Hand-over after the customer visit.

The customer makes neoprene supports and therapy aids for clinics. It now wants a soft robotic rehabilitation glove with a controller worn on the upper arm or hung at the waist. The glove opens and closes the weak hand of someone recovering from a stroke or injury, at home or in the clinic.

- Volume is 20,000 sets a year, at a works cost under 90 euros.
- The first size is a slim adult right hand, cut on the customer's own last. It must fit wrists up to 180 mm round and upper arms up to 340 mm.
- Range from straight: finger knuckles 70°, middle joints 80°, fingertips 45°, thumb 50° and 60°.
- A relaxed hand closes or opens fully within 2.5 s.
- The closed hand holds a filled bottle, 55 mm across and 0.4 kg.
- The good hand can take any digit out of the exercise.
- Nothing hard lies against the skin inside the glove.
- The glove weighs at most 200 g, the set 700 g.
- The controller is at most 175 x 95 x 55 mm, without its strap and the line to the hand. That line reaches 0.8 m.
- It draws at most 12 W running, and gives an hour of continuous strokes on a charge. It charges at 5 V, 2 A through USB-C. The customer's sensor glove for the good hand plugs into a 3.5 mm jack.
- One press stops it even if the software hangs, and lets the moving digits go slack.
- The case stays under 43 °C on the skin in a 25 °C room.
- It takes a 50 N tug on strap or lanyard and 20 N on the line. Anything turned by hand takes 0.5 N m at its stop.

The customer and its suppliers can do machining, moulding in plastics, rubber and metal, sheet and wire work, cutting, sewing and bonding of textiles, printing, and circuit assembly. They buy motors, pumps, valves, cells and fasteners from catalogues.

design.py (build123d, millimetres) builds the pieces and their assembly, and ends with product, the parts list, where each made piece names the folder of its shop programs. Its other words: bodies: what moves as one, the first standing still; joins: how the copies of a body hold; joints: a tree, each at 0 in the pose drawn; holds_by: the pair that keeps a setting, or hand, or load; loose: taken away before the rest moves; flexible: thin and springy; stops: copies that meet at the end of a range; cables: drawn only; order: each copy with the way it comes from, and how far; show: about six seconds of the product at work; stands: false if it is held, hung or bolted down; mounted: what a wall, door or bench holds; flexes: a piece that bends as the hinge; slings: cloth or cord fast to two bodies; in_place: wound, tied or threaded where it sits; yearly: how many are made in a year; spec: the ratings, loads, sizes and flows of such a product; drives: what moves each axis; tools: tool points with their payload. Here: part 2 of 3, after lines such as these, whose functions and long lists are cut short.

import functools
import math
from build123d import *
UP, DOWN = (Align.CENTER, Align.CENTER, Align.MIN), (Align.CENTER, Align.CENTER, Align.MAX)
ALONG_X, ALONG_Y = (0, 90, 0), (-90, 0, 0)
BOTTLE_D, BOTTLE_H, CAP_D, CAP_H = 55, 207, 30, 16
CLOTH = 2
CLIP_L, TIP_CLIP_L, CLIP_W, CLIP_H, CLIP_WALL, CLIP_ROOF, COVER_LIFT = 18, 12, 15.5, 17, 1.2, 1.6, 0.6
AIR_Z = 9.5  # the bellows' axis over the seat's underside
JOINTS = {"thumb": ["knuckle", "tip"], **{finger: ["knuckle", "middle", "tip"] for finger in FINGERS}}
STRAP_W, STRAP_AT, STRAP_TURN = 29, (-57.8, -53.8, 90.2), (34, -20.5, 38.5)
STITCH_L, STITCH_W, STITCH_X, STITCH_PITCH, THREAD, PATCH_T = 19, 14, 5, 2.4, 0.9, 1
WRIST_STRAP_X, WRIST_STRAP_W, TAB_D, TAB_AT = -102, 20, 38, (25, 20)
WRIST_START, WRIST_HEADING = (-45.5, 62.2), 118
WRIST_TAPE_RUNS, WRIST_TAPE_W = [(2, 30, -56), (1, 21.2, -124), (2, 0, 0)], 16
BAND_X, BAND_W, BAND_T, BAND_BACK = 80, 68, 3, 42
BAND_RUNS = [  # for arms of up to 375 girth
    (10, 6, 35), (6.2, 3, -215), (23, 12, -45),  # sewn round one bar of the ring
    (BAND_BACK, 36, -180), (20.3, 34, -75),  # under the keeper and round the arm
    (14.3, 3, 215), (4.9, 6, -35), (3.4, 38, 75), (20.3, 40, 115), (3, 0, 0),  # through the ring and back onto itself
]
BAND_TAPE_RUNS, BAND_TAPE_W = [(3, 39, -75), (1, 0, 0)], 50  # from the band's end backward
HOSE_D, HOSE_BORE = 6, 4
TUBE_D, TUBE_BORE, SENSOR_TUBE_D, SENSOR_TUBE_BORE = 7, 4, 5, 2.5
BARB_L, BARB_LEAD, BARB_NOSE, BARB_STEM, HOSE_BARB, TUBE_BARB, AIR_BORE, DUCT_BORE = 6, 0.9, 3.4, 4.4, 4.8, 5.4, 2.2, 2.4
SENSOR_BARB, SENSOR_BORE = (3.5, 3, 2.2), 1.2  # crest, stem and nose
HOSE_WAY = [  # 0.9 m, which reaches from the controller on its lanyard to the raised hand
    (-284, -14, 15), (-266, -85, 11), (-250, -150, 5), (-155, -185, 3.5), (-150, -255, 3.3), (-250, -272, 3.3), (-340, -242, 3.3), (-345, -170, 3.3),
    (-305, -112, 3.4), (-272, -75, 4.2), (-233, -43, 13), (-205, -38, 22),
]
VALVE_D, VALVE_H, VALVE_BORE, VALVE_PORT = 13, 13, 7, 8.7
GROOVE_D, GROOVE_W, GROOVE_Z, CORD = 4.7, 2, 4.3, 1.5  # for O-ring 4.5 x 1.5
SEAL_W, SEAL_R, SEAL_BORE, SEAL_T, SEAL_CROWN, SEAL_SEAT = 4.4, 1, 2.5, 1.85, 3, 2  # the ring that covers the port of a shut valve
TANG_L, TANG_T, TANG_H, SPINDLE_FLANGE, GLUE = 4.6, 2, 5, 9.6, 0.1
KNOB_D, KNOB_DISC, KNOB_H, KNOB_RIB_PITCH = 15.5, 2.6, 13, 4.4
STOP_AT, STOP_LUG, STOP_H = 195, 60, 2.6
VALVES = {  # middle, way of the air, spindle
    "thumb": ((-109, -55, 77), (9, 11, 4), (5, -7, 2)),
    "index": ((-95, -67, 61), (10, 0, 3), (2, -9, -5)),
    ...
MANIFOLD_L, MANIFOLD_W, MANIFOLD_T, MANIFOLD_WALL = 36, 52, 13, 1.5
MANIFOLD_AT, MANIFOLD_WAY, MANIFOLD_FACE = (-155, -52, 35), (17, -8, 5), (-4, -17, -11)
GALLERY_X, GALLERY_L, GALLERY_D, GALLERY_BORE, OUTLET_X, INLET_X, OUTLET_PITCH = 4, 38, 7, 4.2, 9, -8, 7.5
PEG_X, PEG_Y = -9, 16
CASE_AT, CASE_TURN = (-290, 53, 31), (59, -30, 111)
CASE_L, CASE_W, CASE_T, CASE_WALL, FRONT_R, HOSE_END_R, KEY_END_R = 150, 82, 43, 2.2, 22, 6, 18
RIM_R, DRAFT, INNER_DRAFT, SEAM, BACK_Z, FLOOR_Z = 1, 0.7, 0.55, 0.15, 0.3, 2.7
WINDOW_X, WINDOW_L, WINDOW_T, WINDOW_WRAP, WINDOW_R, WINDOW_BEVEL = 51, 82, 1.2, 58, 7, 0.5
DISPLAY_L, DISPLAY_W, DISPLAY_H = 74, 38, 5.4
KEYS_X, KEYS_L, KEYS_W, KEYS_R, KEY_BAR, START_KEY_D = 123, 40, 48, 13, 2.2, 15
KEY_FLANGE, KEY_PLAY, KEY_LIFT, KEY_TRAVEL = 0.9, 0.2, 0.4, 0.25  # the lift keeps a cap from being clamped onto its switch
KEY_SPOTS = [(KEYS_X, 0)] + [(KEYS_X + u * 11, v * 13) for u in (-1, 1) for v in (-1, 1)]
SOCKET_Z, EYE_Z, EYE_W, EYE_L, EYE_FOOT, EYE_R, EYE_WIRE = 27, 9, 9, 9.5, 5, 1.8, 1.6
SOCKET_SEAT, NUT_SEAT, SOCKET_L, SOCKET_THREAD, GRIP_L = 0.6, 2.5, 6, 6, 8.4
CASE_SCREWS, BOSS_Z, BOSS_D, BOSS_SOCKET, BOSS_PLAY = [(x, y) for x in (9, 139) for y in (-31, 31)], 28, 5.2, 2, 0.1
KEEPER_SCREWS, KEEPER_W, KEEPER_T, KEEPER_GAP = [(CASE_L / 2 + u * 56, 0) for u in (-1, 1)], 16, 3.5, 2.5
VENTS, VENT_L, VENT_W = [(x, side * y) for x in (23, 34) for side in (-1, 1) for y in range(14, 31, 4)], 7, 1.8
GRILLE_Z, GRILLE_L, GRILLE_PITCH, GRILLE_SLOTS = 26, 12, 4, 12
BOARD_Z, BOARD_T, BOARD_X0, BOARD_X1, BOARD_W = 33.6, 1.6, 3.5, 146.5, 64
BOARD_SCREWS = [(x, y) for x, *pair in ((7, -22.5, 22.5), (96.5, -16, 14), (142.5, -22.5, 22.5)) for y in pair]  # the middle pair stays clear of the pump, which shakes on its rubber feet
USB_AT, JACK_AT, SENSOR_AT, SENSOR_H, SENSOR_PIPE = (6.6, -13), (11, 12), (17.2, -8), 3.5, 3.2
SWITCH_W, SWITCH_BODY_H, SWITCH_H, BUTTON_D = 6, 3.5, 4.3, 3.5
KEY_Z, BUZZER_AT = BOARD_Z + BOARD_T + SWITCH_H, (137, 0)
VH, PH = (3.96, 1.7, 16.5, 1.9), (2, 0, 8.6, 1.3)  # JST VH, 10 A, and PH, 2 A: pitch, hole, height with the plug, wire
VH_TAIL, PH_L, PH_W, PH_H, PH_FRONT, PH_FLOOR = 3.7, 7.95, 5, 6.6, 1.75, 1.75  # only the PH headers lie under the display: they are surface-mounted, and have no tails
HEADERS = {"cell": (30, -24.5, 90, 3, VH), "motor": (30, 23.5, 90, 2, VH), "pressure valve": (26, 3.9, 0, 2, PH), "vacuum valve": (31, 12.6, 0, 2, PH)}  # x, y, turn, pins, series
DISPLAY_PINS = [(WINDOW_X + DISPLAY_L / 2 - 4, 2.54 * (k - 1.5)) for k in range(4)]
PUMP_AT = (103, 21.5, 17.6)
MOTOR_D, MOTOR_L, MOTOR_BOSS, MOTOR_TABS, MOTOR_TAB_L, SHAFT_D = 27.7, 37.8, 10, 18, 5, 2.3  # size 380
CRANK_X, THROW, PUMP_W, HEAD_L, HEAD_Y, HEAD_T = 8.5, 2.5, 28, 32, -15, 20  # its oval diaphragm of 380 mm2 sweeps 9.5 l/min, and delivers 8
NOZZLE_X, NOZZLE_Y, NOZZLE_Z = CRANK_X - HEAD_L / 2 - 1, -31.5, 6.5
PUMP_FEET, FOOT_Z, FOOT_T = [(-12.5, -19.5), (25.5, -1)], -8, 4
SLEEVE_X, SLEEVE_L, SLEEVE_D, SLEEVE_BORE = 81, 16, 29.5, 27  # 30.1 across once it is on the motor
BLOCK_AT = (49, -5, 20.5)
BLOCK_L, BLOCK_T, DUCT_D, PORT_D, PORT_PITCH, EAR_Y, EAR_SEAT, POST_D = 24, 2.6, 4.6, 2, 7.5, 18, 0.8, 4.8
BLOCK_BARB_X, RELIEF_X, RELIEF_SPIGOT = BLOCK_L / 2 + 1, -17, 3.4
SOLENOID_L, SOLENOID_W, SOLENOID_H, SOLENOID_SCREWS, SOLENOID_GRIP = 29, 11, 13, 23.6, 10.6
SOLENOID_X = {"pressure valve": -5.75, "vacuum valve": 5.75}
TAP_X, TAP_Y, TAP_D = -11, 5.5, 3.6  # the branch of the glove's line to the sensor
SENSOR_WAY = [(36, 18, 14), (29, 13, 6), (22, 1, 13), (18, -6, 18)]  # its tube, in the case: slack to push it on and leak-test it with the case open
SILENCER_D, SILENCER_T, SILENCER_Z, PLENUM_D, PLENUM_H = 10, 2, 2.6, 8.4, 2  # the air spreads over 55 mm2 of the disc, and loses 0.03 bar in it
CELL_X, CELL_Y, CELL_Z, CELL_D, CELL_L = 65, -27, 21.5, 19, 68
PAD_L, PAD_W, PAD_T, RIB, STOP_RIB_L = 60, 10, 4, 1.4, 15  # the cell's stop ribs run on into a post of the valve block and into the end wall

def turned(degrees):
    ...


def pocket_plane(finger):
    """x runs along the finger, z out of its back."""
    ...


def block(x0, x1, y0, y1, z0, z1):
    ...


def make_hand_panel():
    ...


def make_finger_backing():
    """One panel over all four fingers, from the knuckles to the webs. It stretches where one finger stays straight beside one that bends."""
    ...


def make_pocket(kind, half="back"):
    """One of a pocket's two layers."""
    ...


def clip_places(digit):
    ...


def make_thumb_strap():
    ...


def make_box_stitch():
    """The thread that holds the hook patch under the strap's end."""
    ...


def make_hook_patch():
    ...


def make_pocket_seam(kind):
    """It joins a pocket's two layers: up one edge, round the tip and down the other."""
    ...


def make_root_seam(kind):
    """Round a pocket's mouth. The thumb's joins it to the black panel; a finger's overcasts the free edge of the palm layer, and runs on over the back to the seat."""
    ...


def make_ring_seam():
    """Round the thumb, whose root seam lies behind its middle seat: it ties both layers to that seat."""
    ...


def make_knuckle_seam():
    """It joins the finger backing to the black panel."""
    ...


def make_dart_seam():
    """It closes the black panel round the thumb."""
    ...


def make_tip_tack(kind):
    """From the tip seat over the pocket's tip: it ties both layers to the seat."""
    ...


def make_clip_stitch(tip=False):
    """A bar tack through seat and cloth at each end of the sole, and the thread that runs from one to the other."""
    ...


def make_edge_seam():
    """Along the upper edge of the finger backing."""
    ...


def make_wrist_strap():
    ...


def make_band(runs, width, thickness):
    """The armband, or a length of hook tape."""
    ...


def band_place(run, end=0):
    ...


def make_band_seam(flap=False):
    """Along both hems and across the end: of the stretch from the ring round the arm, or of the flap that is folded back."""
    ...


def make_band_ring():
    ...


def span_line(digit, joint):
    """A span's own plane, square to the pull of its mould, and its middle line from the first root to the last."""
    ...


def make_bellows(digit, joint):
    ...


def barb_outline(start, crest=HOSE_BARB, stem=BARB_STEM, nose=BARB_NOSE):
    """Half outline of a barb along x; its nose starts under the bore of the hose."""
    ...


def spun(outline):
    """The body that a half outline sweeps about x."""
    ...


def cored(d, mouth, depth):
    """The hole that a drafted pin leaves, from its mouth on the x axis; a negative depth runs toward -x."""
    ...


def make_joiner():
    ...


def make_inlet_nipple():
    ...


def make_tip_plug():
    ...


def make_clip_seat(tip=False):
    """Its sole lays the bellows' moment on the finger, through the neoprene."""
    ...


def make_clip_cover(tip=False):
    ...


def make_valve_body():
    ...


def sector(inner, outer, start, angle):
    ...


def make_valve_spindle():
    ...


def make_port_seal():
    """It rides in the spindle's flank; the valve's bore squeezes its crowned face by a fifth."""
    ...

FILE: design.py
def make_valve_knob():
    with BuildPart() as knob:
        with BuildSketch(Plane.YZ):
            Polygon((-4, 1), (4, 1), (1.2, KNOB_H), (-1.2, KNOB_H), align=None)
        extrude(amount=KNOB_D, both=True)
        with BuildSketch(Plane.XZ) as paddle:
            Polygon((-KNOB_D / 2, 0), (KNOB_D / 2, 0), (KNOB_D / 2 - 0.8, KNOB_H), (0.8 - KNOB_D / 2, KNOB_H), align=None)
            fillet(paddle.vertices().group_by(Axis.Y)[-1], 2.5)
        extrude(amount=KNOB_D, both=True, mode=Mode.INTERSECT)
        Cone(KNOB_D / 2, KNOB_D / 2 - 0.3, KNOB_H, align=UP, mode=Mode.INTERSECT)
        for side in (1, -1):  # three flutes leave the ribs
            with Locations(Pos(0, side * 4.2, KNOB_DISC - 1) * Rot(side * 7, 0, 0)), GridLocations(KNOB_RIB_PITCH, 0, 3, 1):
                Cylinder(1.8, KNOB_H, align=UP, mode=Mode.SUBTRACT)
        with BuildSketch(Plane.XZ) as cap:
            Polygon((0, 0), (KNOB_D / 2 + 0.3, 0), (KNOB_D / 2 + 0.2, KNOB_DISC), (0, KNOB_DISC), align=None)
        revolve()
        Box(TANG_L + GLUE, TANG_T + GLUE, TANG_H + 0.4, align=UP, mode=Mode.SUBTRACT)
        extrude(sector(4.8, VALVE_D / 2, STOP_AT, STOP_LUG), -STOP_H)
    return knob.part


def outlets():
    return {digit: OUTLET_PITCH * (2 - k) for k, digit in enumerate(JOINTS)}


def gallery_bore():
    with BuildPart() as bore, Locations((GALLERY_X, -GALLERY_L / 2)):
        Cone(GALLERY_BORE / 2, GALLERY_BORE / 2 - 0.35, GALLERY_L - 1.5, rotation=ALONG_Y, align=UP)
    return bore.part


def make_manifold_core():
    with BuildPart() as core:
        with Locations((GALLERY_X, 0, 0)):
            Cylinder(GALLERY_D / 2, GALLERY_L, rotation=ALONG_Y)
        with Locations(*[(0, y) for y in outlets().values()]):
            add(spun([(GALLERY_X, 0), (GALLERY_X, 2.8), (OUTLET_X, 2.8), *barb_outline(OUTLET_X)]))
        add(spun([(-GALLERY_X, 0), (-GALLERY_X, 2.9), (-INLET_X, 2.9), *barb_outline(-INLET_X)]), rotation=(0, 0, 180))
        add(gallery_bore(), mode=Mode.SUBTRACT)
        with Locations(*[(0, y) for y in outlets().values()]):
            add(cored(AIR_BORE, OUTLET_X + BARB_L, GALLERY_X - OUTLET_X - BARB_L), mode=Mode.SUBTRACT)
        add(cored(AIR_BORE, INLET_X - BARB_L, GALLERY_X - INLET_X + BARB_L), mode=Mode.SUBTRACT)
    return core.part


def make_manifold_plug():
    with BuildPart() as plug:
        Cylinder(GALLERY_D / 2, 1.4, align=DOWN)
        Cone((GALLERY_BORE - GLUE) / 2, GALLERY_BORE / 2 - 0.15, 2, align=UP)
        Cylinder(1, 2, align=UP, mode=Mode.SUBTRACT)
    return plug.part


def manifold_half(inset):
    with BuildPart() as half:
        with BuildSketch():
            Rectangle(MANIFOLD_L - 2 * inset, MANIFOLD_W - 2 * inset)
        extrude(amount=MANIFOLD_T / 2 - inset, taper=2)
        fillet(half.edges().group_by(Axis.Z)[-1].filter_by(Axis.X), 5.5 - inset)
        fillet([e for e in half.edges() if e.center().Z > 0.1 and abs(e.center().X) > MANIFOLD_L / 3], 2.2 - inset)
    return half.part


def hose_notches():
    with BuildPart() as notches, Locations((-MANIFOLD_L / 2, 0), *[(MANIFOLD_L / 2, y) for y in outlets().values()]):
        Cylinder(HOSE_D / 2 + 0.05, 6, rotation=ALONG_X)
    return notches.part


def make_manifold_shell():
    roof = MANIFOLD_T / 2 - MANIFOLD_WALL
    with BuildPart() as shell:
        add(manifold_half(0))
        add(manifold_half(MANIFOLD_WALL), mode=Mode.SUBTRACT)
        with BuildSketch(Plane.XY.offset(roof).reverse()):
            with Locations((GALLERY_X, 0)), GridLocations(0, GALLERY_L - 1.2, 1, 2):
                Rectangle(GALLERY_D + 2.6, 1.1)  # saddles for the core
            with Locations((PEG_X, 0)), GridLocations(0, 2 * PEG_Y, 1, 2):
                Circle(2)
        extrude(amount=roof, taper=DRAFT)
        with Locations((GALLERY_X, 0, 0)):
            Cylinder(GALLERY_D / 2 + 0.05, GALLERY_L + 1, rotation=ALONG_Y, mode=Mode.SUBTRACT)
        with Locations((PEG_X, PEG_Y)):
            Cone(0.75, 0.9, 2.5, align=DOWN)
        with Locations((PEG_X, -PEG_Y)):
            Cylinder(1, 3, align=UP, mode=Mode.SUBTRACT)
        add(hose_notches(), mode=Mode.SUBTRACT)
    return shell.part


def two_arcs(start, leaving, end, arriving):
    """The two arcs that lead from one point and heading to another."""
    chord, bend = end - start, max(2 - 2 * leaving.dot(arriving), 1e-6)
    along = chord.dot(leaving + arriving)
    reach = (math.sqrt(along ** 2 + bend * chord.dot(chord)) - along) / bend
    corners = start + leaving * reach, end - arriving * reach
    middle = (corners[0] + corners[1]) / 2
    arcs = []
    for a, corner, b in zip((start, middle), corners, (middle, end)):
        span = (b - a).length
        arcs.append(Edge.make_line(a, b) if math.isclose(span, 2 * reach) else Edge.make_three_point_arc(a, ((a + b) * reach + corner * span) / (2 * reach + span), b))
    return arcs


def tube_line(name):
    start, end, *first = TUBES[name]
    far, ahead = Plane(start.inverse() * end), Vector(1, 0, 0)
    if (far.origin.normalized() - ahead).length + (far.x_dir + ahead).length < 1e-3:
        return [Edge.make_line((0, 0, 0), (far.origin.X, 0, 0))]
    between = [(start.inverse() * place).position for place in WAYS.get(name, [])]
    points = [ahead * (first or [BARB_L])[0], *between, far.origin + far.x_dir * BARB_L]
    headings = [ahead, *[((b - a).normalized() + (c - b).normalized()).normalized() for a, b, c in zip(points, between, points[2:])], -far.x_dir]
    arcs = [arc for leg in zip(points, headings, points[1:], headings[1:]) for arc in two_arcs(*leg)]
    return [Edge.make_line((0, 0, 0), points[0]), *arcs, Edge.make_line(points[-1], far.origin)]


def make_tube(name):
    """A cut length as it lies between its two barbs, from the root of the first."""
    size, bore = (HOSE_D, HOSE_BORE) if name in HOSES else (SENSOR_TUBE_D, SENSOR_TUBE_BORE) if name == "Sensor tube" else (TUBE_D, TUBE_BORE)
    with BuildPart() as tube:
        with BuildSketch(Plane.YZ):
            Circle(size / 2)
            Circle(bore / 2, mode=Mode.SUBTRACT)
        sweep(path=Wire(tube_line(name)))
    return tube.part


def make_bottle():
    r, shoulder = BOTTLE_D / 2, BOTTLE_H - CAP_H - 6
    with BuildPart() as bottle:
        with BuildSketch(Plane.XZ):
            with BuildLine():
                ribs = [p for z in range(112, 150, 9) for p in ((r, z), (r - 0.8, z + 1.5), (r, z + 3))]
                Polyline((0, 0), (r - 5, 0), (r, 6), *ribs)
                Spline(ribs[-1], (r - 6, shoulder - 14), (13, shoulder), tangents=((0, 1), (-1, 2)))
                Polyline((13, shoulder), (13, shoulder + 3), (CAP_D / 2 + 1, shoulder + 3), (CAP_D / 2 + 1, shoulder + 5), (13, shoulder + 5),
                         (13, BOTTLE_H - 2), (0, BOTTLE_H - 2), (0, 0))
            make_face()
        revolve()
    return bottle.part


def make_bottle_cap():
    with BuildPart() as cap:
        Cylinder(CAP_D / 2, CAP_H, align=DOWN)
        fillet(cap.edges().group_by(Axis.Z)[-1], 1.5)
        with PolarLocations(CAP_D / 2 + 0.1, 48):
            Cylinder(0.5, CAP_H - 5, align=DOWN, mode=Mode.SUBTRACT)
        with Locations((0, 0, -2)):
            Cylinder(13, CAP_H, align=DOWN, mode=Mode.SUBTRACT)
    return cap.part


# ================================================================ the controller's case
def case_bar(inset, reach=20):
    """The case's section, drawn out along x."""
    half, lean = CASE_W / 2 - inset, math.tan(math.radians(1))
    with BuildPart() as bar:
        with BuildSketch(Plane.YZ.offset(-reach)) as section:
            Polygon(*[(side * (half - lean * z), z) for side, z in ((1, -reach), (1, CASE_T - inset), (-1, CASE_T - inset), (-1, -reach))], align=None)
            fillet(section.vertices().group_by(Axis.Y)[-1], FRONT_R - inset)
        extrude(amount=CASE_L + 2 * reach)
    return bar.part


def case_flank(inset, draft=DRAFT):
    """The case's side view, drawn out along y."""
    top = CASE_T + 5
    lean = math.tan(math.radians(draft)) * top
    with BuildPart() as flank:
        with BuildSketch(Plane.XZ) as side:
            Polygon((inset, inset), (CASE_L - inset, inset), (CASE_L - inset - lean, top), (inset + lean, top), align=None)
            fillet(side.vertices().group_by(Axis.Y)[0].sort_by(Axis.X)[-1], KEY_END_R - inset)
            fillet(side.vertices().group_by(Axis.Y)[0].sort_by(Axis.X)[0], HOSE_END_R - inset)
        extrude(amount=CASE_W, both=True)
    return flank.part


def window_field(play):
    """Where the window lies: over the front and round both of its edges."""
    y, z = CASE_W / 2 - FRONT_R - 0.4, CASE_T - FRONT_R - play
    edge = turned(90 - WINDOW_WRAP) * 2 * FRONT_R
    with BuildPart() as field:
        with BuildSketch(Plane.YZ):
            Polygon((y, z), (y + edge.X, z + edge.Y), (-y - edge.X, z + edge.Y), (-y, z), align=None)
        extrude(amount=CASE_L)
        with BuildSketch(Pos(WINDOW_X, 0)):
            RectangleRounded(WINDOW_L + 2 * play, 2 * y + edge.X + 0.1 + 2 * play, WINDOW_R + play)
        extrude(amount=2 * CASE_T, mode=Mode.INTERSECT)
        add(case_bar(WINDOW_T), mode=Mode.SUBTRACT)
    return field.part


def key_faces(play):
    with BuildSketch() as keys, Locations((KEYS_X, 0)):
        RectangleRounded(KEYS_L + 2 * play, KEYS_W + 2 * play, KEYS_R + play)
        Rectangle(2 * KEYS_L, KEY_BAR - 2 * play, mode=Mode.SUBTRACT)
        Rectangle(KEY_BAR - 2 * play, 2 * KEYS_W, mode=Mode.SUBTRACT)
        Circle(START_KEY_D / 2 + KEY_BAR - play, mode=Mode.SUBTRACT)
        Circle(START_KEY_D / 2 + play)
    return keys.sketch


def front_pilots():
    with BuildPart() as pilots:
        with Locations(*[(x, y, BOSS_Z) for x, y in CASE_SCREWS]):
            Cone(1.04, 0.96, 7.5, align=UP)
        with Locations(*[(x, y, BOARD_Z + BOARD_T) for x, y in BOARD_SCREWS]):
            Cone(0.91, 0.85, 5.6, align=UP)
    return pilots.part


def make_front_shell():
    board_top = BOARD_Z + BOARD_T
    with BuildPart() as shell:
        add(case_flank(0))
        add(case_bar(0), mode=Mode.INTERSECT)
        fillet(shell.edges() - shell.edges().filter_by(Axis.Y).filter_by_position(Axis.Z, -1, CASE_T - 1) - shell.edges().filter_by(Axis.X).filter_by_position(Axis.Z, 1, CASE_T + 1), RIM_R)
        add(case_bar(CASE_WALL), mode=Mode.SUBTRACT)
        with Locations(*[(x, y, BOSS_Z) for x, y in CASE_SCREWS]):
            Cone(BOSS_D / 2, BOSS_D / 2 + 0.2, CASE_T - BOSS_Z, align=UP)
        with Locations(*[(x, y, board_top) for x, y in BOARD_SCREWS]):
            Cone(2.2, 2.3, CASE_T - board_top, align=UP)
        add(front_pilots(), mode=Mode.SUBTRACT)
        add(case_bar(0), mode=Mode.INTERSECT)
        add(window_field(SEAM), mode=Mode.SUBTRACT)
        with BuildSketch(Pos(WINDOW_X, 0, CASE_T - 4)):
            RectangleRounded(DISPLAY_L + 1, DISPLAY_W + 1, 1)
        extrude(amount=5, mode=Mode.SUBTRACT)
        extrude(Pos(0, 0, CASE_T - 4) * key_faces(KEY_PLAY), 5, mode=Mode.SUBTRACT)
    return shell.part


def make_window():
    with BuildPart() as window:
        add(window_field(0))
        add(case_bar(0), mode=Mode.INTERSECT)
        front = case_bar(0).shell()
        edges = [edge for face in window.faces() if front.distance_to(face.center()) < 0.01 for edge in face.edges()]
        chamfer([edge for edge in edges if edges.count(edge) == 1], WINDOW_BEVEL)
    return window.part


def make_key(number):
    """A cap on its switch, where it lies in the case; a flange keeps it behind the front."""
    spot, roof = Vector(KEY_SPOTS[number]), CASE_T - CASE_WALL
    with BuildPart() as key:
        extrude(Pos(0, 0, KEY_Z) * key_faces(KEY_FLANGE).faces().sort_by_distance(spot)[0], roof - KEY_LIFT - KEY_Z, taper=DRAFT)
        Box(2 * CASE_L, CASE_W - 2 * FRONT_R - 1, 2 * CASE_T, mode=Mode.INTERSECT)
        extrude(Pos(0, 0, KEY_Z) * key_faces(0).faces().sort_by_distance(spot)[0], 5, taper=DRAFT)
        add(case_bar(-0.1), mode=Mode.INTERSECT)
    return key.part


def rib(x, y, length, width, top):
    """A drafted rib on the floor of the rear shell, with those sizes at its top."""
    more = 2 * top * math.tan(math.radians(INNER_DRAFT))
    return Solid.make_loft([Wire.make_rect(length + grow, width + grow, Plane((x, y, z))) for grow, z in ((more, FLOOR_Z - 1), (0, top))], ruled=True)


def end_holes():
    """Air coupling, USB-C plug (12.35 x 6.5 overmould), 3.5 mm jack and lanyard eye, on the hose end."""
    with BuildSketch(Plane.YZ) as holes:
        with Locations((0, SOCKET_Z)):
            Circle(3.1)
        with Locations((USB_AT[1], BOARD_Z - 1.6)):
            SlotOverall(12.8, 6.9)
        with Locations((JACK_AT[1], BOARD_Z - 2.5)):
            Circle(3.2)
        with Locations((0, EYE_Z)):
            SlotOverall(EYE_W + 2 * EYE_R, EYE_WIRE + 0.2)
    return holes.sketch


def grille():
    """Warm air and the buzzer's sound leave through the key end."""
    with BuildSketch(Plane.YZ.offset(CASE_L)) as slots, Locations((0, GRILLE_Z)), GridLocations(GRILLE_PITCH, 0, GRILLE_SLOTS, 1):
        SlotOverall(GRILLE_L, VENT_W, rotation=90)
    return slots.sketch


def screw_wells():
    with BuildPart() as wells, Locations(*CASE_SCREWS):
        Cone(2.9, 2.6, BOSS_Z - 1.8, align=UP)
        Cylinder(1.4, BOSS_Z, align=UP)
    return wells.part


def make_rear_shell():
    motor_x, motor_y, motor_z = PUMP_AT
    post_top = BLOCK_AT[2] - BLOCK_T + EAR_SEAT
    with BuildPart() as shell:
        add(case_flank(BACK_Z))
        add(case_flank(FLOOR_Z, -INNER_DRAFT), mode=Mode.SUBTRACT)
        for side in (1, -1):
            add(rib(CASE_L / 2, side * (CASE_W / 2 - CASE_WALL), CASE_L, 3.4, 8))  # lips inside the front shell
            add(rib(SLEEVE_X + side * (SLEEVE_L + RIB + 0.3) / 2, motor_y + 2, RIB, SLEEVE_D + 2, motor_z - 5))
            add(rib(CELL_X + CELL_L / 2 + side * 20, CELL_Y - 1, RIB, CELL_D + 4, CELL_Z - 3))
            add(rib(CELL_X + CELL_L / 2 + side * (CELL_L + STOP_RIB_L + 0.4) / 2, CELL_Y + 3, STOP_RIB_L, RIB, CELL_Z - 5))
        with Locations((SLEEVE_X, motor_y, motor_z)):
            Cylinder(MOTOR_D / 2 + 0.5, 2 * SLEEVE_L, rotation=ALONG_X, mode=Mode.SUBTRACT)
        with Locations((CELL_X + CELL_L / 2, CELL_Y, CELL_Z)):
            Cylinder(CELL_D / 2, CELL_L - 4, rotation=ALONG_X, mode=Mode.SUBTRACT)
        with Locations(*CASE_SCREWS):
            Cone(4.25, 3.95, BOSS_Z + BOSS_SOCKET, align=UP)
            with Locations((0, 0, BOSS_Z + BOSS_SOCKET)):  # sockets that locate the front shell by its bosses
                Cone(BOSS_D / 2 + BOSS_PLAY, BOSS_D / 2 + BOSS_PLAY + 0.03, BOSS_SOCKET, align=DOWN, mode=Mode.SUBTRACT)
                Cone(BOSS_D / 2, BOSS_D / 2 + 0.5, 0.6, align=DOWN, mode=Mode.SUBTRACT)
        with Locations(*[(motor_x + x, motor_y + y, motor_z + FOOT_Z) for x, y in PUMP_FEET]):
            Cone(2.8, 2.7, motor_z + FOOT_Z - 1, align=DOWN)
            Cylinder(1, 7, align=DOWN, mode=Mode.SUBTRACT)
        with Locations((*BLOCK_AT[:2], post_top)), GridLocations(0, 2 * EAR_Y, 1, 2):
            Cone(POST_D / 2 + 0.2, POST_D / 2, post_top - 1, align=DOWN)
            Cylinder(0.88, 7, align=DOWN, mode=Mode.SUBTRACT)
        with Locations(*KEEPER_SCREWS):
            Cone(2.7, 2.6, 7, align=UP)
            Cylinder(1, 7, align=UP, mode=Mode.SUBTRACT)
        add(case_flank(BACK_Z), mode=Mode.INTERSECT)
        add(case_bar(CASE_WALL + SEAM), mode=Mode.INTERSECT)
        add(screw_wells(), mode=Mode.SUBTRACT)
        with BuildSketch(), Locations(*VENTS):
            SlotOverall(VENT_L, VENT_W)
        extrude(amount=KEY_END_R / 2, taper=-1, mode=Mode.SUBTRACT)
        extrude(end_holes(), 4, mode=Mode.SUBTRACT)
        extrude(grille(), -4, mode=Mode.SUBTRACT)
    return shell.part


def make_band_keeper():
    """A bridge that presses the armband against the back; its feet stand on z = 0."""
    span = KEEPER_SCREWS[1][0] - KEEPER_SCREWS[0][0]
    with BuildPart() as keeper:
        with BuildSketch(Plane.XY.offset(KEEPER_GAP)):
            RectangleRounded(span + 9, KEEPER_W, 4)
        extrude(amount=KEEPER_T, taper=1)
        fillet(keeper.edges().group_by(Axis.Z)[-1], 1)  # it lies against the arm
        with GridLocations(span, 0, 2, 1):
            Cone(4, 4.1, KEEPER_GAP, align=UP)
            Cylinder(1.4, KEEPER_GAP, align=UP, mode=Mode.SUBTRACT)
            with Locations((0, 0, 2)):
                Cone(2.6, 2.7, KEEPER_T + 1, align=UP, mode=Mode.SUBTRACT)
    return keeper.part


def make_lanyard_eye():
    """Its two feet lie against the inside of the end wall."""
    side, toe = EYE_W / 2, EYE_W / 2 + EYE_FOOT
    with BuildPart() as eye:
        with BuildLine():
            FilletPolyline((0, -toe), (0, -side), (-EYE_L, -side), (-EYE_L, side), (0, side), (0, toe), radius=EYE_R)
        with BuildSketch(Plane.XZ.offset(toe)):
            Circle(EYE_WIRE / 2)
        sweep()
    return eye.part


# ================================================================ board and electrics
def header_place(name):
    """On the board's underside, in the board's frame."""
    x, y, turn, *_ = HEADERS[name]
    return Pos(x, y, 0) * Rot(0, 0, turn) * Rot(180, 0, 0)


def header_pins(name, height=0):
    count, (pitch, *_) = HEADERS[name][3:]
    return [(header_place(name) * Pos(pitch * (k - (count - 1) / 2), 0, height)).position for k in range(count)]


def board_outline():
    with BuildSketch() as outline:
        with Locations(((BOARD_X0 + BOARD_X1) / 2, 0)):
            Rectangle(BOARD_X1 - BOARD_X0, BOARD_W)
        with Locations(*CASE_SCREWS):
            Rectangle(17, 8, mode=Mode.SUBTRACT)
        fillet(outline.vertices(), 1.5)
    return outline.sketch


def make_board():
    with BuildPart() as board:
        extrude(board_outline(), BOARD_T)
        with Locations(*BOARD_SCREWS):
            Hole(1.25)
        with Locations(*DISPLAY_PINS):
            Hole(0.5)
        with Locations(*header_pins("cell"), *header_pins("motor")):
            Hole(VH[1] / 2)
        with Locations(JACK_AT), Locations((-4.8, 0), (2.2, 0)):
            Hole(0.75)  # pegs of the 3.5 mm jack PJ-320D
        with BuildSketch(), Locations((USB_AT[0] + 1.1, USB_AT[1])), GridLocations(3.8, 8.64, 2, 2):
            SlotOverall(1.2, 0.6)  # legs of the USB-C receptacle
        extrude(amount=BOARD_T, mode=Mode.SUBTRACT)
    return board.part


def make_display():
    with BuildPart() as display:
        with Locations((WINDOW_X, 0, 1.2)):
            Box(DISPLAY_L, DISPLAY_W, DISPLAY_H - 1.2, align=UP)
            with GridLocations(DISPLAY_L - 3, DISPLAY_W - 3, 2, 2):
                Box(3, 3, 1.2, align=DOWN)
        with Locations(*[(x, y, 1.2) for x, y in DISPLAY_PINS]):
            Cylinder(0.45, 3.8, align=DOWN)
        with Locations((WINDOW_X, 0, DISPLAY_H)):
            add(make_display_segments(), mode=Mode.SUBTRACT)
    return display.part


def make_display_segments():
    """The light guides: timer, the two stroke times, battery and modes."""
    with BuildPart() as lights:
        with Locations((0, 0, -1)):
            Box(DISPLAY_L - 2, DISPLAY_W - 2, 1, align=DOWN)
        with BuildSketch():
            with Locations(*[(x, -11) for x in (-26, -18, -8, 0, 14, 28)]):
                with GridLocations(0, 5.8, 1, 3):
                    Rectangle(3.4, 1.1)
                with GridLocations(4.9, 5.8, 2, 2):
                    Rectangle(1.1, 4.8)
            with Locations((-13, -11)), GridLocations(0, 4, 1, 2):
                Circle(0.6)
            with Locations((25, 10)), GridLocations(3.4, 0, 4, 1):
                Rectangle(2.6, 6)
            with Locations((-21, 10), (-7, 10), (7, 10)):
                Circle(3)
        extrude(amount=-1)
    return lights.part


def make_switch():
    with BuildPart() as switch:
        Box(SWITCH_W, SWITCH_W, SWITCH_BODY_H, align=UP)
        with GridLocations(0, 4.5, 1, 2):
            Box(SWITCH_W + 3, 0.7, 0.3, align=UP)
        with Locations((0, 0, SWITCH_BODY_H)):
            Hole(BUTTON_D / 2 + 0.1, 0.8 + KEY_TRAVEL)
    return switch.part


def make_switch_button():
    with BuildPart() as button, Locations((0, 0, SWITCH_H)):
        Cylinder(BUTTON_D / 2, SWITCH_H - SWITCH_BODY_H + 0.8, align=DOWN)
    return button.part


def make_power_header(pins):
    pitch, hole, _, _ = VH
    with BuildPart() as header:
        add(block(-pitch * pins / 2, pitch * pins / 2, -4.8, 2, 0, 3.2))
        add(block(1.2 - pitch * pins / 2, pitch * pins / 2 - 1.2, 2, 3.7, 0, 9.4))  # the wall that keys and locks the plug
        with Locations((0, 0, -VH_TAIL)), GridLocations(pitch, 0, pins, 1):
            Cylinder(hole / 2 - 0.05, VH_TAIL + 10, align=UP)
    return header.part


def make_power_plug(pins):
    pitch, hole, height, wire = VH
    with BuildPart() as plug:
        add(block(-pitch * pins / 2, pitch * pins / 2, -4.4, 1.9, 3.2, height))
        with GridLocations(pitch, 0, pins, 1):
            Cylinder(hole / 2 - 0.07, 10.5, align=UP, mode=Mode.SUBTRACT)
            with Locations((0, 0, height)):
                Hole(wire / 2 + 0.2, 3)
    return plug.part


def plug_section(more=0):
    """A valve lead's plug, with its key."""
    with BuildSketch() as outline:
        with Locations((0, PH_FRONT - PH_W / 2)):
            Rectangle(5.2 + more, 3.6 + more)
        with Locations((0, PH_FRONT - 0.4)):
            Rectangle(1.2, 1)
    return outline.sketch


def make_header():
    with BuildPart() as header:
        add(block(-PH_L / 2, PH_L / 2, PH_FRONT - PH_W, PH_FRONT, 0, PH_H))
        extrude(Pos(0, 0, PH_FLOOR) * plug_section(), PH_H, mode=Mode.SUBTRACT)
        with Locations((0, PH_FRONT - PH_W)), GridLocations(PH[0], 0, 2, 1):
            Box(0.5, 4, 0.4, align=UP)  # solder feet
    return header.part


def make_lead_plug():
    pitch, _, height, wire = PH
    with BuildPart() as plug:
        extrude(Pos(0, 0, PH_FLOOR) * plug_section(0.04), height - PH_FLOOR)
        with Locations((0, 0, height)), GridLocations(pitch, 0, 2, 1):
            Hole(wire / 2 + 0.1, 2)
    return plug.part


def make_pressure_sensor():
    with BuildPart() as sensor:
        Box(7, 7, SENSOR_H, align=UP)
        Cylinder(SENSOR_PIPE / 2, SENSOR_H + BARB_L, align=UP)
        chamfer(sensor.edges().group_by(Axis.Z)[-1], 0.5)
        with Locations((0, 0, SENSOR_H + BARB_L)):
            Hole(0.6, BARB_L)
    return sensor.part


def make_charging_socket():
    """USB-C: its mouth lies at -x, and its four legs stand in the board."""
    with BuildPart() as socket:
        for width, height, r, depth, mode in ((8.94, 3.2, 1.2, 7.3, Mode.ADD), (8.34, 2.56, 1.1, 6.5, Mode.SUBTRACT)):
            with BuildSketch(Plane.YZ.offset(-3.65)), Locations((0, 1.6)):
                RectangleRounded(width, height, r)
            extrude(amount=depth, mode=mode)
        add(block(-3, 3.2, -3.35, 3.35, 1.25, 1.95))  # the tongue with the contacts
        with Locations((1.1, 0, -1.4)), GridLocations(3.8, 8.64, 2, 2):
            Box(0.9, 0.2, 3, align=UP)
    return socket.part


def make_glove_jack():
    """For the sensor glove's 3.5 mm plug: its mouth lies at -x, and its two pegs stand in the board."""
    with BuildPart() as jack:
        add(block(-6, 6, -3, 3, 0, 5))
        with Locations((-6, 0, 2.5)):
            Cylinder(2.4, 2, rotation=ALONG_X, align=DOWN)
        with Locations((-4.8, 0), (2.2, 0)):
            Cylinder(0.6, 1.4, align=DOWN)
        with Locations((-8, 0, 2.5)):
            Cylinder(1.8, 13, rotation=ALONG_X, align=UP, mode=Mode.SUBTRACT)
    return jack.part


def make_cell():
    with BuildPart() as cell:
        Cylinder(CELL_D / 2, CELL_L, rotation=ALONG_X, align=UP)
        fillet(cell.edges().filter_by(GeomType.CIRCLE), 0.8)
    return cell.part


def pad_outline():
    with BuildSketch() as outline:
        RectangleRounded(PAD_L, PAD_W, 2)
    return outline.sketch


def make_foam_pad():
    with BuildPart() as pad:
        extrude(pad_outline(), PAD_T)
    return pad.part

# ================================================================ pump and valve block
def make_pump():
    """Motor, crankcase and diaphragm head, with two nozzles and two rubber-bushed feet."""
    side = PUMP_W / 2
    with BuildPart() as pump:
        add(block(CRANK_X - HEAD_L / 2, CRANK_X + HEAD_L / 2, HEAD_Y - HEAD_T, HEAD_Y, -side, side))
        fillet(pump.edges().filter_by(Axis.Y), 3)
        add(block(0, 2 * CRANK_X, HEAD_Y, 11, -side, side))
        add(spun([(0, 0), (0, MOTOR_D / 2), (-MOTOR_L, MOTOR_D / 2), (-MOTOR_L, MOTOR_BOSS / 2), (-MOTOR_L - 2.5, MOTOR_BOSS / 2), (-MOTOR_L - 2.5, 0)]))
        with Locations(*[(-MOTOR_L - MOTOR_TAB_L / 2, 0, z) for z in (-MOTOR_TABS / 2, MOTOR_TABS / 2)]):
            Box(MOTOR_TAB_L, 2.8, 0.4)
        with Locations(*[Pos(NOZZLE_X, NOZZLE_Y, z) * Rot(0, 0, 180) for z in (-NOZZLE_Z, NOZZLE_Z)]):
            add(spun([(-2, 0), (-2, TUBE_D / 2), (0, TUBE_D / 2), *barb_outline(0, TUBE_BARB)]))
            add(cored(DUCT_BORE, BARB_L, -2 * BARB_L), mode=Mode.SUBTRACT)
        for x, y in PUMP_FEET:
            add(block(min(x, CRANK_X), max(x, CRANK_X), y - 3, y + 3, FOOT_Z + 1, FOOT_Z + FOOT_T - 1))
            with Locations((x, y, FOOT_Z)):
                Cylinder(4, FOOT_T, align=UP)
                Cylinder(1.4, FOOT_T, align=UP, mode=Mode.SUBTRACT)
        Cylinder(SHAFT_D / 2 + 0.02, 2 * CRANK_X, rotation=ALONG_X, mode=Mode.SUBTRACT)
        with Locations((CRANK_X, 0, 0)):
            Cylinder(THROW + 5, 5.2, rotation=ALONG_X, mode=Mode.SUBTRACT)
            Cylinder(2, CRANK_X, rotation=ALONG_X, align=UP, mode=Mode.SUBTRACT)  # breather
    return pump.part


def make_pump_shaft():
    with BuildPart() as shaft:
        Cylinder(SHAFT_D / 2, 2 * CRANK_X - 0.2, rotation=ALONG_X)
        with Locations((CRANK_X, THROW, 0)):
            Cylinder(4, 5, rotation=ALONG_X)
    return shaft.part


def make_motor_sleeve():
    """It cushions the motor on the floor of the case, and stays clear of the board."""
    with BuildPart() as sleeve:
        Cylinder(SLEEVE_D / 2, SLEEVE_L)
        Hole(SLEEVE_BORE / 2)
    return sleeve.part


def block_galleries():
    """The bores that side cores leave: suction and delivery from +x, the glove's line and the relief valve's socket from -x, the sensor's branch from +y."""
    mouth, end = BLOCK_BARB_X + BARB_L, SOLENOID_X["pressure valve"] - PORT_D / 2 - 0.1
    socket = spun([(RELIEF_X, 0), (RELIEF_X, (RELIEF_SPIGOT + GLUE) / 2 + 0.03), (RELIEF_X + 4.5, RELIEF_SPIGOT / 2 + 0.03), (RELIEF_X + 4.5, 0.75), (end, 0.68), (end, 0)])
    line = cored(DUCT_BORE, -mouth, mouth + end + PORT_D + 0.2)
    return {"+X": [Pos(0, y) * cored(DUCT_BORE, mouth, end - mouth) for y in (-PORT_PITCH, PORT_PITCH)],
            "-X": [line, Pos(0, -PORT_PITCH) * socket],
            "+Y": [Pos(TAP_X, 0) * Rot(0, 0, 90) * cored(SENSOR_BORE, TAP_Y + BARB_L, -TAP_Y - BARB_L) - line]}


def block_ports():
    """Three over each solenoid valve; the vacuum valve's middle one runs on to the silencer."""
    with BuildPart() as ports:
        with Locations(*[(x, 0, -BLOCK_T) for x in SOLENOID_X.values()]), GridLocations(0, PORT_PITCH, 1, 3):
            Cylinder(PORT_D / 2, BLOCK_T, align=UP)
        with Locations((SOLENOID_X["vacuum valve"], 0)):
            Cylinder(PORT_D / 2, SILENCER_Z, align=UP)
    return ports.part


def make_valve_block():
    glove_x, room_x = SOLENOID_X.values()
    barbed = [(BLOCK_BARB_X, DUCT_D / 2), *barb_outline(BLOCK_BARB_X, TUBE_BARB)]
    with BuildPart() as body:
        with BuildSketch():
            RectangleRounded(BLOCK_L, SOLENOID_L + 1, 1.5)
            SlotCenterToCenter(2 * EAR_Y, POST_D + 2.6, rotation=90)
            with Locations((TAP_X, TAP_Y - 0.5)):
                Rectangle(SENSOR_TUBE_D + 0.5, SOLENOID_L, align=(Align.CENTER, Align.MIN), mode=Mode.SUBTRACT)
        extrude(amount=-BLOCK_T)
        with GridLocations(0, 2 * PORT_PITCH, 1, 2):
            add(spun([(glove_x - DUCT_D / 2, 0), (glove_x - DUCT_D / 2, DUCT_D / 2), *barbed]))
        add(spun([(-glove_x - DUCT_D / 2, 0), (-glove_x - DUCT_D / 2, DUCT_D / 2), *barbed]), rotation=(0, 0, 180))
        with Locations((0, -PORT_PITCH)):
            add(spun([(RELIEF_X, 0), (RELIEF_X, 2.8), (-BLOCK_L / 2, 2.8), (0.5 - BLOCK_L / 2, 2.55), (1.5 - BLOCK_L / 2, 2.55), (1.5 - BLOCK_L / 2, TAP_D / 2), (glove_x, TAP_D / 2), (glove_x, 0)]))
        with Locations(Pos(TAP_X, 0) * Rot(0, 0, 90)):
            add(spun([(0, 0), (0, TAP_D / 2), (TAP_Y, TAP_D / 2), *barb_outline(TAP_Y, *SENSOR_BARB)]))
        with Locations((room_x, 0)):  # the silencer lies on a ledge over its chamber
            Cone(SILENCER_D / 2 + 1.15, SILENCER_D / 2 + 1.05, SILENCER_Z + SILENCER_T, align=UP)
            with Locations((0, 0, SILENCER_Z + SILENCER_T)):
                Cylinder((SILENCER_D + GLUE) / 2, SILENCER_T, align=DOWN, mode=Mode.SUBTRACT)
                Cone((SILENCER_D + GLUE) / 2, SILENCER_D / 2 + 0.35, 0.3, align=DOWN, mode=Mode.SUBTRACT)
            with Locations((0, 0, SILENCER_Z)):
                Cone(PLENUM_D / 2 - 0.1, PLENUM_D / 2, PLENUM_H, align=DOWN, mode=Mode.SUBTRACT)
        with GridLocations(room_x - glove_x, SOLENOID_SCREWS, 2, 2):
            Cone(2.4, 2.3, 3.4, align=UP)
            Cylinder(0.88, 10, mode=Mode.SUBTRACT)
        with Locations((0, 0, -BLOCK_T)), GridLocations(0, 2 * EAR_Y, 1, 2):
            Cone(POST_D / 2 + 0.3, POST_D / 2 + 0.05, EAR_SEAT, align=UP, mode=Mode.SUBTRACT)
            Cylinder(1.2, BLOCK_T, align=UP, mode=Mode.SUBTRACT)
        add(block_ports(), mode=Mode.SUBTRACT)
        for bores in block_galleries().values():
            add(bores, mode=Mode.SUBTRACT)
    return body.part


# ================================================================ bought air parts and screws
def make_solenoid_valve():
    """Its gasket lies on z = 0. Without power the middle port is open to the one at +y, with power to that at -y."""
    with BuildPart() as valve:
        Box(SOLENOID_W, SOLENOID_L, SOLENOID_H, align=DOWN)
        with GridLocations(0, PORT_PITCH, 1, 3):
            Hole(PORT_D / 2, 4)
        add(block(-1.2, 1.2, -1.2, PORT_PITCH + 1.2, -4.5, -3), mode=Mode.SUBTRACT)
        with Locations((0, 0, -SOLENOID_GRIP)), GridLocations(0, SOLENOID_SCREWS, 1, 2):
            Cylinder(1.2, SOLENOID_GRIP, align=UP, mode=Mode.SUBTRACT)
            Cylinder(2.3, SOLENOID_H, align=DOWN, mode=Mode.SUBTRACT)
    return valve.part


def make_relief_valve():
    with BuildPart() as valve:
        add(spun([(-12, 0), (-12, 2.5), (-11, 3.5), (0, 3.5), (0, RELIEF_SPIGOT / 2), (4, RELIEF_SPIGOT / 2), (4, 0)]))
        Cylinder(0.8, 2 * BARB_L, rotation=ALONG_X, mode=Mode.SUBTRACT)
    return valve.part


def make_silencer():
    with BuildPart() as silencer:
        Cylinder(SILENCER_D / 2, SILENCER_T, align=UP)
    return silencer.part


def make_air_socket():
    """x points into the case from the face that seats on the wall."""
    with BuildPart() as socket:
        add(spun([(-SOCKET_L, 0), (-SOCKET_L, 4.2), (0, 4.6), (0, 3), (SOCKET_THREAD, 3), *barb_outline(SOCKET_THREAD, TUBE_BARB)]))
        Cylinder(AIR_BORE / 2, 6 * BARB_L, rotation=ALONG_X, mode=Mode.SUBTRACT)
        with Locations((-1, 0, 0)):
            Cylinder(2.4, SOCKET_L, rotation=ALONG_X, align=DOWN, mode=Mode.SUBTRACT)
    return socket.part


def make_hose_plug():
    grip = [p for x in (0, 2.8, 5.6) for p in ((x, 4.4), (x + 2, 4.4), (x + 2.4, 3.8))]
    with BuildPart() as plug:
        add(spun([(1 - SOCKET_L, 0), (1 - SOCKET_L, 2.1), (1.4 - SOCKET_L, 2.42), (0, 2.42), *grip, *barb_outline(GRIP_L)]))
        Cylinder(AIR_BORE / 2, 6 * BARB_L, rotation=ALONG_X, mode=Mode.SUBTRACT)
    return plug.part


def make_socket_nut():
    with BuildPart() as nut:
        with BuildSketch():
            RegularPolygon(5, 6, major_radius=False)
            Circle(3, mode=Mode.SUBTRACT)
        extrude(amount=3)
    return nut.part


def make_o_ring(bore):
    with BuildPart() as ring:
        Torus(bore / 2 + CORD / 2, CORD / 2)
    return ring.part


def make_screw(d, length):
    head, high = 0.95 * d, 0.83 * d
    tip = [(0.1 * d, -length), (d / 2, 0.8 * d - length)]
    with BuildPart() as screw:
        with BuildSketch(Plane.XZ):
            Polygon((0, -length), *tip, (d / 2, 0), (head, 0), (head, 0.55 * high), (0.65 * head, high), (0, high), align=None)
        revolve()
        with Locations(Pos(0, 0, high), Pos(0, 0, high) * Rot(0, 0, 90)):
            Box(d, 0.2 * d, high, mode=Mode.SUBTRACT)
    return screw.part


# ================================================================ where the pieces lie
def aimed(at, way, up=(0, 0, 1)):
    """A place with x along the way, and z as near to up as it can be."""
    way = Vector(way).normalized()
    return Plane(at, x_dir=way, z_dir=Vector(up) - way * way.dot(Vector(up))).location


ABOUT, OVER = Rot(0, 0, 180), Rot(180, 0, 0)
THUMB_STRAP = Pos(STRAP_AT) * Rot(*STRAP_TURN)
WRIST_STRAP = aimed((WRIST_STRAP_X, *WRIST_START), (0, 1, 0), (0, 0, -1)) * Rot(0, -WRIST_HEADING, 0)
VALVE = {digit: aimed(*row) for digit, row in VALVES.items()}
MANIFOLD = aimed(MANIFOLD_AT, MANIFOLD_WAY, MANIFOLD_FACE)
CASE = Pos(CASE_AT) * Rot(*CASE_TURN)
ARMBAND = CASE * aimed((BAND_X, -BAND_BACK / 2, BACK_Z - BAND_T), (0, 1, 0)) * band_place(3).inverse()
BAND_FOLDS = [(band_place(1, 1) * Pos(0, 0, -BAND_RUNS[1][1])).position, (band_place(5, 1) * Pos(0, 0, BAND_T + BAND_RUNS[5][1])).position]
BAND_RING = ARMBAND * aimed((BAND_FOLDS[0] + BAND_FOLDS[1]) / 2, BAND_FOLDS[1] - BAND_FOLDS[0])
KEY_PLACES = [CASE, CASE * Pos(2 * KEYS_X, 0) * ABOUT]
BOARD = CASE * Pos(0, 0, BOARD_Z)
PUMP = CASE * Pos(PUMP_AT)
BLOCK = CASE * Pos(BLOCK_AT)
CELL = CASE * Pos(CELL_X, CELL_Y, CELL_Z)
SOLENOID = {name: BLOCK * Pos(x, 0, -BLOCK_T) for name, x in SOLENOID_X.items()}
SENSOR = BOARD * Pos(SENSOR_AT) * OVER
SOCKET = CASE * Pos(SOCKET_SEAT, 0, SOCKET_Z)


def port(place, turn, reach):
    return place * Rot(0, 0, turn) * Pos(reach, 0, 0)


HOSES = {  # the roots of the two barbs that each length joins
    "Hose": (port(MANIFOLD, 180, -INLET_X), port(SOCKET, 180, SOCKET_L + GRIP_L), MANIFOLD_L / 2 + INLET_X + 1),
    **{f"{digit.title()} feed tube": (MANIFOLD * Pos(OUTLET_X, y), port(VALVE[digit], 180, VALVE_PORT), MANIFOLD_L / 2 - OUTLET_X) for digit, y in outlets().items()},
    **{f"{digit.title()} tube": (port(VALVE[digit], 0, VALVE_PORT), port(clip_places(digit)[0] * Pos(0, 0, AIR_Z), 180, CLIP_L / 2)) for digit in JOINTS},
}
TUBES = {
    **HOSES,
    "Suction tube": (BLOCK * Pos(BLOCK_BARB_X, PORT_PITCH), PUMP * Pos(NOZZLE_X, NOZZLE_Y, NOZZLE_Z) * ABOUT),
    "Delivery tube": (BLOCK * Pos(BLOCK_BARB_X, -PORT_PITCH), PUMP * Pos(NOZZLE_X, NOZZLE_Y, -NOZZLE_Z) * ABOUT),
    "Socket tube": (port(BLOCK, 180, BLOCK_BARB_X), port(SOCKET, 0, SOCKET_THREAD)),
    "Sensor tube": (port(BLOCK * Pos(TAP_X, 0), 90, TAP_Y), SENSOR * Pos(0, 0, SENSOR_H) * Rot(0, -90, 0), SOLENOID_L / 2 - TAP_Y),
}
WAYS = {"Hose": [Pos(p) for p in reversed(HOSE_WAY)], "Sensor tube": [CASE * Pos(p) for p in SENSOR_WAY]}


def span_place(digit, joint):
    return span_line(digit, joint)[0].location


CLIP_PLACES = [place for digit in JOINTS for place in clip_places(digit)[:-1]]
TIP_PLACES = [clip_places(digit)[-1] for digit in JOINTS]
AIR = Pos(0, 0, AIR_Z)

if __name__ == "__main__":
    seat, tip_seat, cover, tip_cover = make_clip_seat(), make_clip_seat(tip=True), make_clip_cover(), make_clip_cover(tip=True)
    nipple, joiner, tip_plug, long_pocket, long_tip = make_inlet_nipple(), make_joiner(), make_tip_plug(), make_pocket("long"), make_bellows("middle", "tip")
    valve_body, spindle, knob, o_ring, port_seal, manifold_shell = make_valve_body(), make_valve_spindle(), make_valve_knob(), make_o_ring(4.5), make_port_seal(), make_manifold_shell()
    long_palm, long_seam, solenoid = make_pocket("long", "palm"), make_pocket_seam("long"), make_solenoid_valve()
    long_root_seam, long_tack, clip_stitch, tip_stitch = make_root_seam("long"), make_tip_tack("long"), make_clip_stitch(), make_clip_stitch(tip=True)
    header, lead_plug, left_key, right_key, switch, button = make_header(), make_lead_plug(), make_key(1), make_key(2), make_switch(), make_switch_button()
    case_screw, short_screw, valve_screw, pump_screw = make_screw(2.5, 8), make_screw(2.2, 6.5), make_screw(2.2, 16), make_screw(2.5, 10)
    assembly = Compound(children=[
        Location() * make_hand_panel(),  # Hand panel-1
        Location() * make_pocket("thumb"),  # Thumb pocket-1
        Location() * make_finger_backing(),  # Finger backing-1
        pocket_plane("index").location * make_pocket("index"),  # Index pocket-1
        pocket_plane("middle").location * long_pocket,  # Long pocket-1
        pocket_plane("ring").location * long_pocket,  # Long pocket-2
        pocket_plane("little").location * make_pocket("little"),  # Little pocket-1
        Location() * make_pocket("thumb", "palm"),  # Thumb palm-1
        pocket_plane("index").location * make_pocket("index", "palm"),  # Index palm-1
        *[pocket_plane(finger).location * long_palm for finger in ("middle", "ring")],  # Long palm
        pocket_plane("little").location * make_pocket("little", "palm"),  # Little palm-1
        THUMB_STRAP * make_thumb_strap(),  # Thumb strap-1
        THUMB_STRAP * Pos(STITCH_X, 0, CLOTH) * make_box_stitch(),  # Box stitch-1
        THUMB_STRAP * Pos(STITCH_X, 0, -PATCH_T) * make_hook_patch(),  # Hook patch-1
        pocket_plane("index").location * make_pocket_seam("index"),  # Index seam-1
        *[pocket_plane(finger).location * long_seam for finger in ("middle", "ring")],  # Long seam
        pocket_plane("little").location * make_pocket_seam("little"),  # Little seam-1
        Location() * make_pocket_seam("thumb"),  # Thumb seam-1
        Location() * make_root_seam("thumb"),  # Thumb root seam-1
        Location() * make_ring_seam(),  # Thumb ring seam-1
        pocket_plane("index").location * make_root_seam("index"),  # Index root seam-1
        *[pocket_plane(finger).location * long_root_seam for finger in ("middle", "ring")],  # Long root seam
        pocket_plane("little").location * make_root_seam("little"),  # Little root seam-1
        Location() * make_tip_tack("thumb"),  # Thumb tack-1
        pocket_plane("index").location * make_tip_tack("index"),  # Index tack-1
        *[pocket_plane(finger).location * long_tack for finger in ("middle", "ring")],  # Long tack
        pocket_plane("little").location * make_tip_tack("little"),  # Little tack-1
        Location() * make_edge_seam(),  # Edge seam-1
        Location() * make_knuckle_seam(),  # Knuckle seam-1
        Location() * make_dart_seam(),  # Dart seam-1
        WRIST_STRAP * make_wrist_strap(),  # Wrist strap-1
        WRIST_STRAP * Pos(0, 0, CLOTH) * make_band(WRIST_TAPE_RUNS, WRIST_TAPE_W, PATCH_T),  # Wrist hook tape-1
        *[place * clip_stitch for place in CLIP_PLACES],  # Clip stitch
        *[place * tip_stitch for place in TIP_PLACES],  # Tip stitch
        *[place * seat for place in CLIP_PLACES],  # Clip seat
        *[place * cover for place in CLIP_PLACES],  # Clip cover
        *[place * tip_seat for place in TIP_PLACES],  # Tip seat
        *[place * tip_cover for place in TIP_PLACES],  # Tip cover
        *[clip_places(digit)[0] * AIR * nipple for digit in JOINTS],  # Inlet nipple
        *[place * AIR * joiner for digit in JOINTS for place in clip_places(digit)[1:-1]],  # Joiner
        *[place * AIR * Pos((CLIP_L - TIP_CLIP_L) / 2, 0, 0) * tip_plug for place in TIP_PLACES],  # Tip plug
        span_place("thumb", "knuckle") * make_bellows("thumb", "knuckle"),  # Thumb knuckle bellows-1
        span_place("thumb", "tip") * make_bellows("thumb", "tip"),  # Thumb tip bellows-1
        span_place("index", "knuckle") * make_bellows("index", "knuckle"),  # Index knuckle bellows-1
        span_place("index", "middle") * make_bellows("index", "middle"),  # Index middle bellows-1
        span_place("index", "tip") * make_bellows("index", "tip"),  # Index tip bellows-1
        span_place("middle", "knuckle") * make_bellows("middle", "knuckle"),  # Middle knuckle bellows-1
        span_place("middle", "middle") * make_bellows("middle", "middle"),  # Middle middle bellows-1
        span_place("middle", "tip") * long_tip,  # Middle tip bellows-1
        span_place("ring", "knuckle") * make_bellows("ring", "knuckle"),  # Ring knuckle bellows-1
        span_place("ring", "middle") * make_bellows("ring", "middle"),  # Ring middle bellows-1
        span_place("ring", "tip") * long_tip,  # Middle tip bellows-2
        span_place("little", "knuckle") * make_bellows("little", "knuckle"),  # Little knuckle bellows-1
        span_place("little", "middle") * make_bellows("little", "middle"),  # Little middle bellows-1
        span_place("little", "tip") * make_bellows("little", "tip"),  # Little tip bellows-1
        *[place * valve_body for place in VALVE.values()],  # Valve body
        *[place * spindle for place in VALVE.values()],  # Valve spindle
        *[place * Pos(0, 0, VALVE_H / 2 + 0.1) * knob for place in VALVE.values()],  # Valve knob
        *[place * Pos(0, 0, z) * o_ring for place in VALVE.values() for z in (-GROOVE_Z, GROOVE_Z)],  # O-ring
        *[place * Plane.XZ.offset(SEAL_SEAT).location * port_seal for place in VALVE.values()],  # Port seal
        MANIFOLD * make_manifold_core(),  # Manifold core-1
        MANIFOLD * Pos(GALLERY_X, -GALLERY_L / 2, 0) * Rot(*ALONG_Y) * make_manifold_plug(),  # Manifold plug-1
        MANIFOLD * manifold_shell,  # Manifold shell-1
        MANIFOLD * OVER * manifold_shell,  # Manifold shell-2
        TUBES["Thumb tube"][0] * make_tube("Thumb tube"),  # Thumb tube-1
        TUBES["Index tube"][0] * make_tube("Index tube"),  # Index tube-1
        TUBES["Middle tube"][0] * make_tube("Middle tube"),  # Middle tube-1
        TUBES["Ring tube"][0] * make_tube("Ring tube"),  # Ring tube-1
        TUBES["Little tube"][0] * make_tube("Little tube"),  # Little tube-1
        TUBES["Thumb feed tube"][0] * make_tube("Thumb feed tube"),  # Thumb feed tube-1
        TUBES["Index feed tube"][0] * make_tube("Index feed tube"),  # Index feed tube-1
        TUBES["Middle feed tube"][0] * make_tube("Middle feed tube"),  # Middle feed tube-1
        TUBES["Ring feed tube"][0] * make_tube("Ring feed tube"),  # Ring feed tube-1
        TUBES["Little feed tube"][0] * make_tube("Little feed tube"),  # Little feed tube-1
        TUBES["Hose"][0] * make_tube("Hose"),  # Hose-1
        CASE * make_rear_shell(),  # Rear shell-1
        CASE * make_front_shell(),  # Front shell-1
        CASE * make_window(),  # Window-1
        CASE * make_key(0),  # Start key-1
        *[place * left_key for place in KEY_PLACES],  # Left key
        *[place * right_key for place in KEY_PLACES],  # Right key
        *[BOARD * Pos(x, y, BOARD_T) * switch for x, y in KEY_SPOTS],  # Switch
        *[BOARD * Pos(x, y, BOARD_T) * button for x, y in KEY_SPOTS],  # Switch button
        *[CASE * Pos(x, y, BOSS_Z - 1.8) * OVER * case_screw for x, y in CASE_SCREWS],  # Case screw
        ARMBAND * make_band(BAND_RUNS, BAND_W, BAND_T),  # Armband-1
        ARMBAND * band_place(-1, 1) * Pos(0, 0, BAND_T + PATCH_T) * Rot(0, 180, 0) * make_band(BAND_TAPE_RUNS, BAND_TAPE_W, PATCH_T),  # Band hook tape-1
        ARMBAND * make_band_seam(),  # Band seam-1
        ARMBAND * make_band_seam(flap=True),  # Flap seam-1
        BAND_RING * make_band_ring(),  # Band ring-1
        CASE * Pos(CASE_L / 2, 0, BACK_Z) * OVER * make_band_keeper(),  # Band keeper-1
        *[CASE * Pos(x, y, BACK_Z - 2) * OVER * case_screw for x, y in KEEPER_SCREWS],  # Keeper screw
        CASE * Pos(FLOOR_Z + EYE_WIRE / 2 - 0.07, 0, EYE_Z) * make_lanyard_eye(),  # Lanyard eye-1
        SOCKET * make_air_socket(),  # Air socket-1
        CASE * Pos(NUT_SEAT, 0, SOCKET_Z) * Rot(*ALONG_X) * Rot(0, 0, 30) * make_socket_nut(),  # Socket nut-1
        port(SOCKET, 180, SOCKET_L) * make_hose_plug(),  # Hose plug-1
        BOARD * make_board(),  # Board-1
        *[BOARD * Pos(x, y) * OVER * short_screw for x, y in BOARD_SCREWS],  # Board screw
        BOARD * Pos(0, 0, BOARD_T) * make_display(),  # Display-1
        BOARD * Pos(WINDOW_X, 0, BOARD_T + DISPLAY_H) * make_display_segments(),  # Display segments-1
        SENSOR * make_pressure_sensor(),  # Pressure sensor-1
        BOARD * Pos(USB_AT) * OVER * make_charging_socket(),  # Charging socket-1
        BOARD * Pos(JACK_AT) * OVER * make_glove_jack(),  # Glove jack-1
        BOARD * header_place("cell") * make_power_header(3),  # Cell header-1
        BOARD * header_place("cell") * make_power_plug(3),  # Cell plug-1
        BOARD * header_place("motor") * make_power_header(2),  # Motor header-1
        BOARD * header_place("motor") * make_power_plug(2),  # Motor plug-1
        *[BOARD * header_place(name) * header for name in SOLENOID],  # Header
        *[BOARD * header_place(name) * lead_plug for name in SOLENOID],  # Lead plug
        CELL * make_cell(),  # Cell-1
        BOARD * Pos(CELL_X + CELL_L / 2, CELL_Y, -PAD_T) * make_foam_pad(),  # Foam pad-1
        PUMP * make_pump(),  # Pump-1
        PUMP * make_pump_shaft(),  # Pump shaft-1
        PUMP * Pos(SLEEVE_X - PUMP_AT[0], 0, 0) * Rot(*ALONG_X) * make_motor_sleeve(),  # Motor sleeve-1
        *[PUMP * Pos(x, y, FOOT_Z + FOOT_T) * pump_screw for x, y in PUMP_FEET],  # Pump screw
        BLOCK * make_valve_block(),  # Valve block-1
        *[BLOCK * Pos(0, side * EAR_Y) * short_screw for side in (1, -1)],  # Block screw
        *[place * solenoid for place in SOLENOID.values()],  # Solenoid valve
        *[place * Pos(0, side * SOLENOID_SCREWS / 2, -SOLENOID_GRIP) * OVER * valve_screw for place in SOLENOID.values() for side in (1, -1)],  # Valve screw
        BLOCK * Pos(SOLENOID_X["vacuum valve"], 0, SILENCER_Z) * make_silencer(),  # Silencer-1
        BLOCK * Pos(RELIEF_X, -PORT_PITCH) * make_relief_valve(),  # Relief valve-1
        TUBES["Suction tube"][0] * make_tube("Suction tube"),  # Suction tube-1
        TUBES["Delivery tube"][0] * make_tube("Delivery tube"),  # Delivery tube-1
        TUBES["Socket tube"][0] * make_tube("Socket tube"),  # Socket tube-1
        TUBES["Sensor tube"][0] * make_tube("Sensor tube"),  # Sensor tube-1
        Location() * make_bottle(),  # Bottle-1
        Pos(0, 0, BOTTLE_H) * make_bottle_cap(),  # Bottle cap-1
    ])


# ================================================================ the product
def copies(name, count):
    return [f"{name}-{k}" for k in range(1, count + 1)]


def made(material, finish, *names):
    return {name: {"folder": name.lower().replace(" ", "_"), "material": material, "finish": finish} for name in names}


def bought(what, finish, material, grams=None, **more):
    return {"bought": what, "finish": finish, "material": material, **({"grams": grams} if grams else {}), **more}


def point(place, *at):
    return [round(v, 3) for v in (place * Pos(*at)).position]


def way(place, *toward):
    return [round(v, 6) for v in (place * Pos(*toward)).position - place.position]


def put(names, place, *toward, travel=30):
    return {"put": [names] if isinstance(names, str) else names, "from": way(place, *toward), "travel": travel}


def threaded(*names):
    return [{"put": [name], "in_place": "threaded"} for name in names]
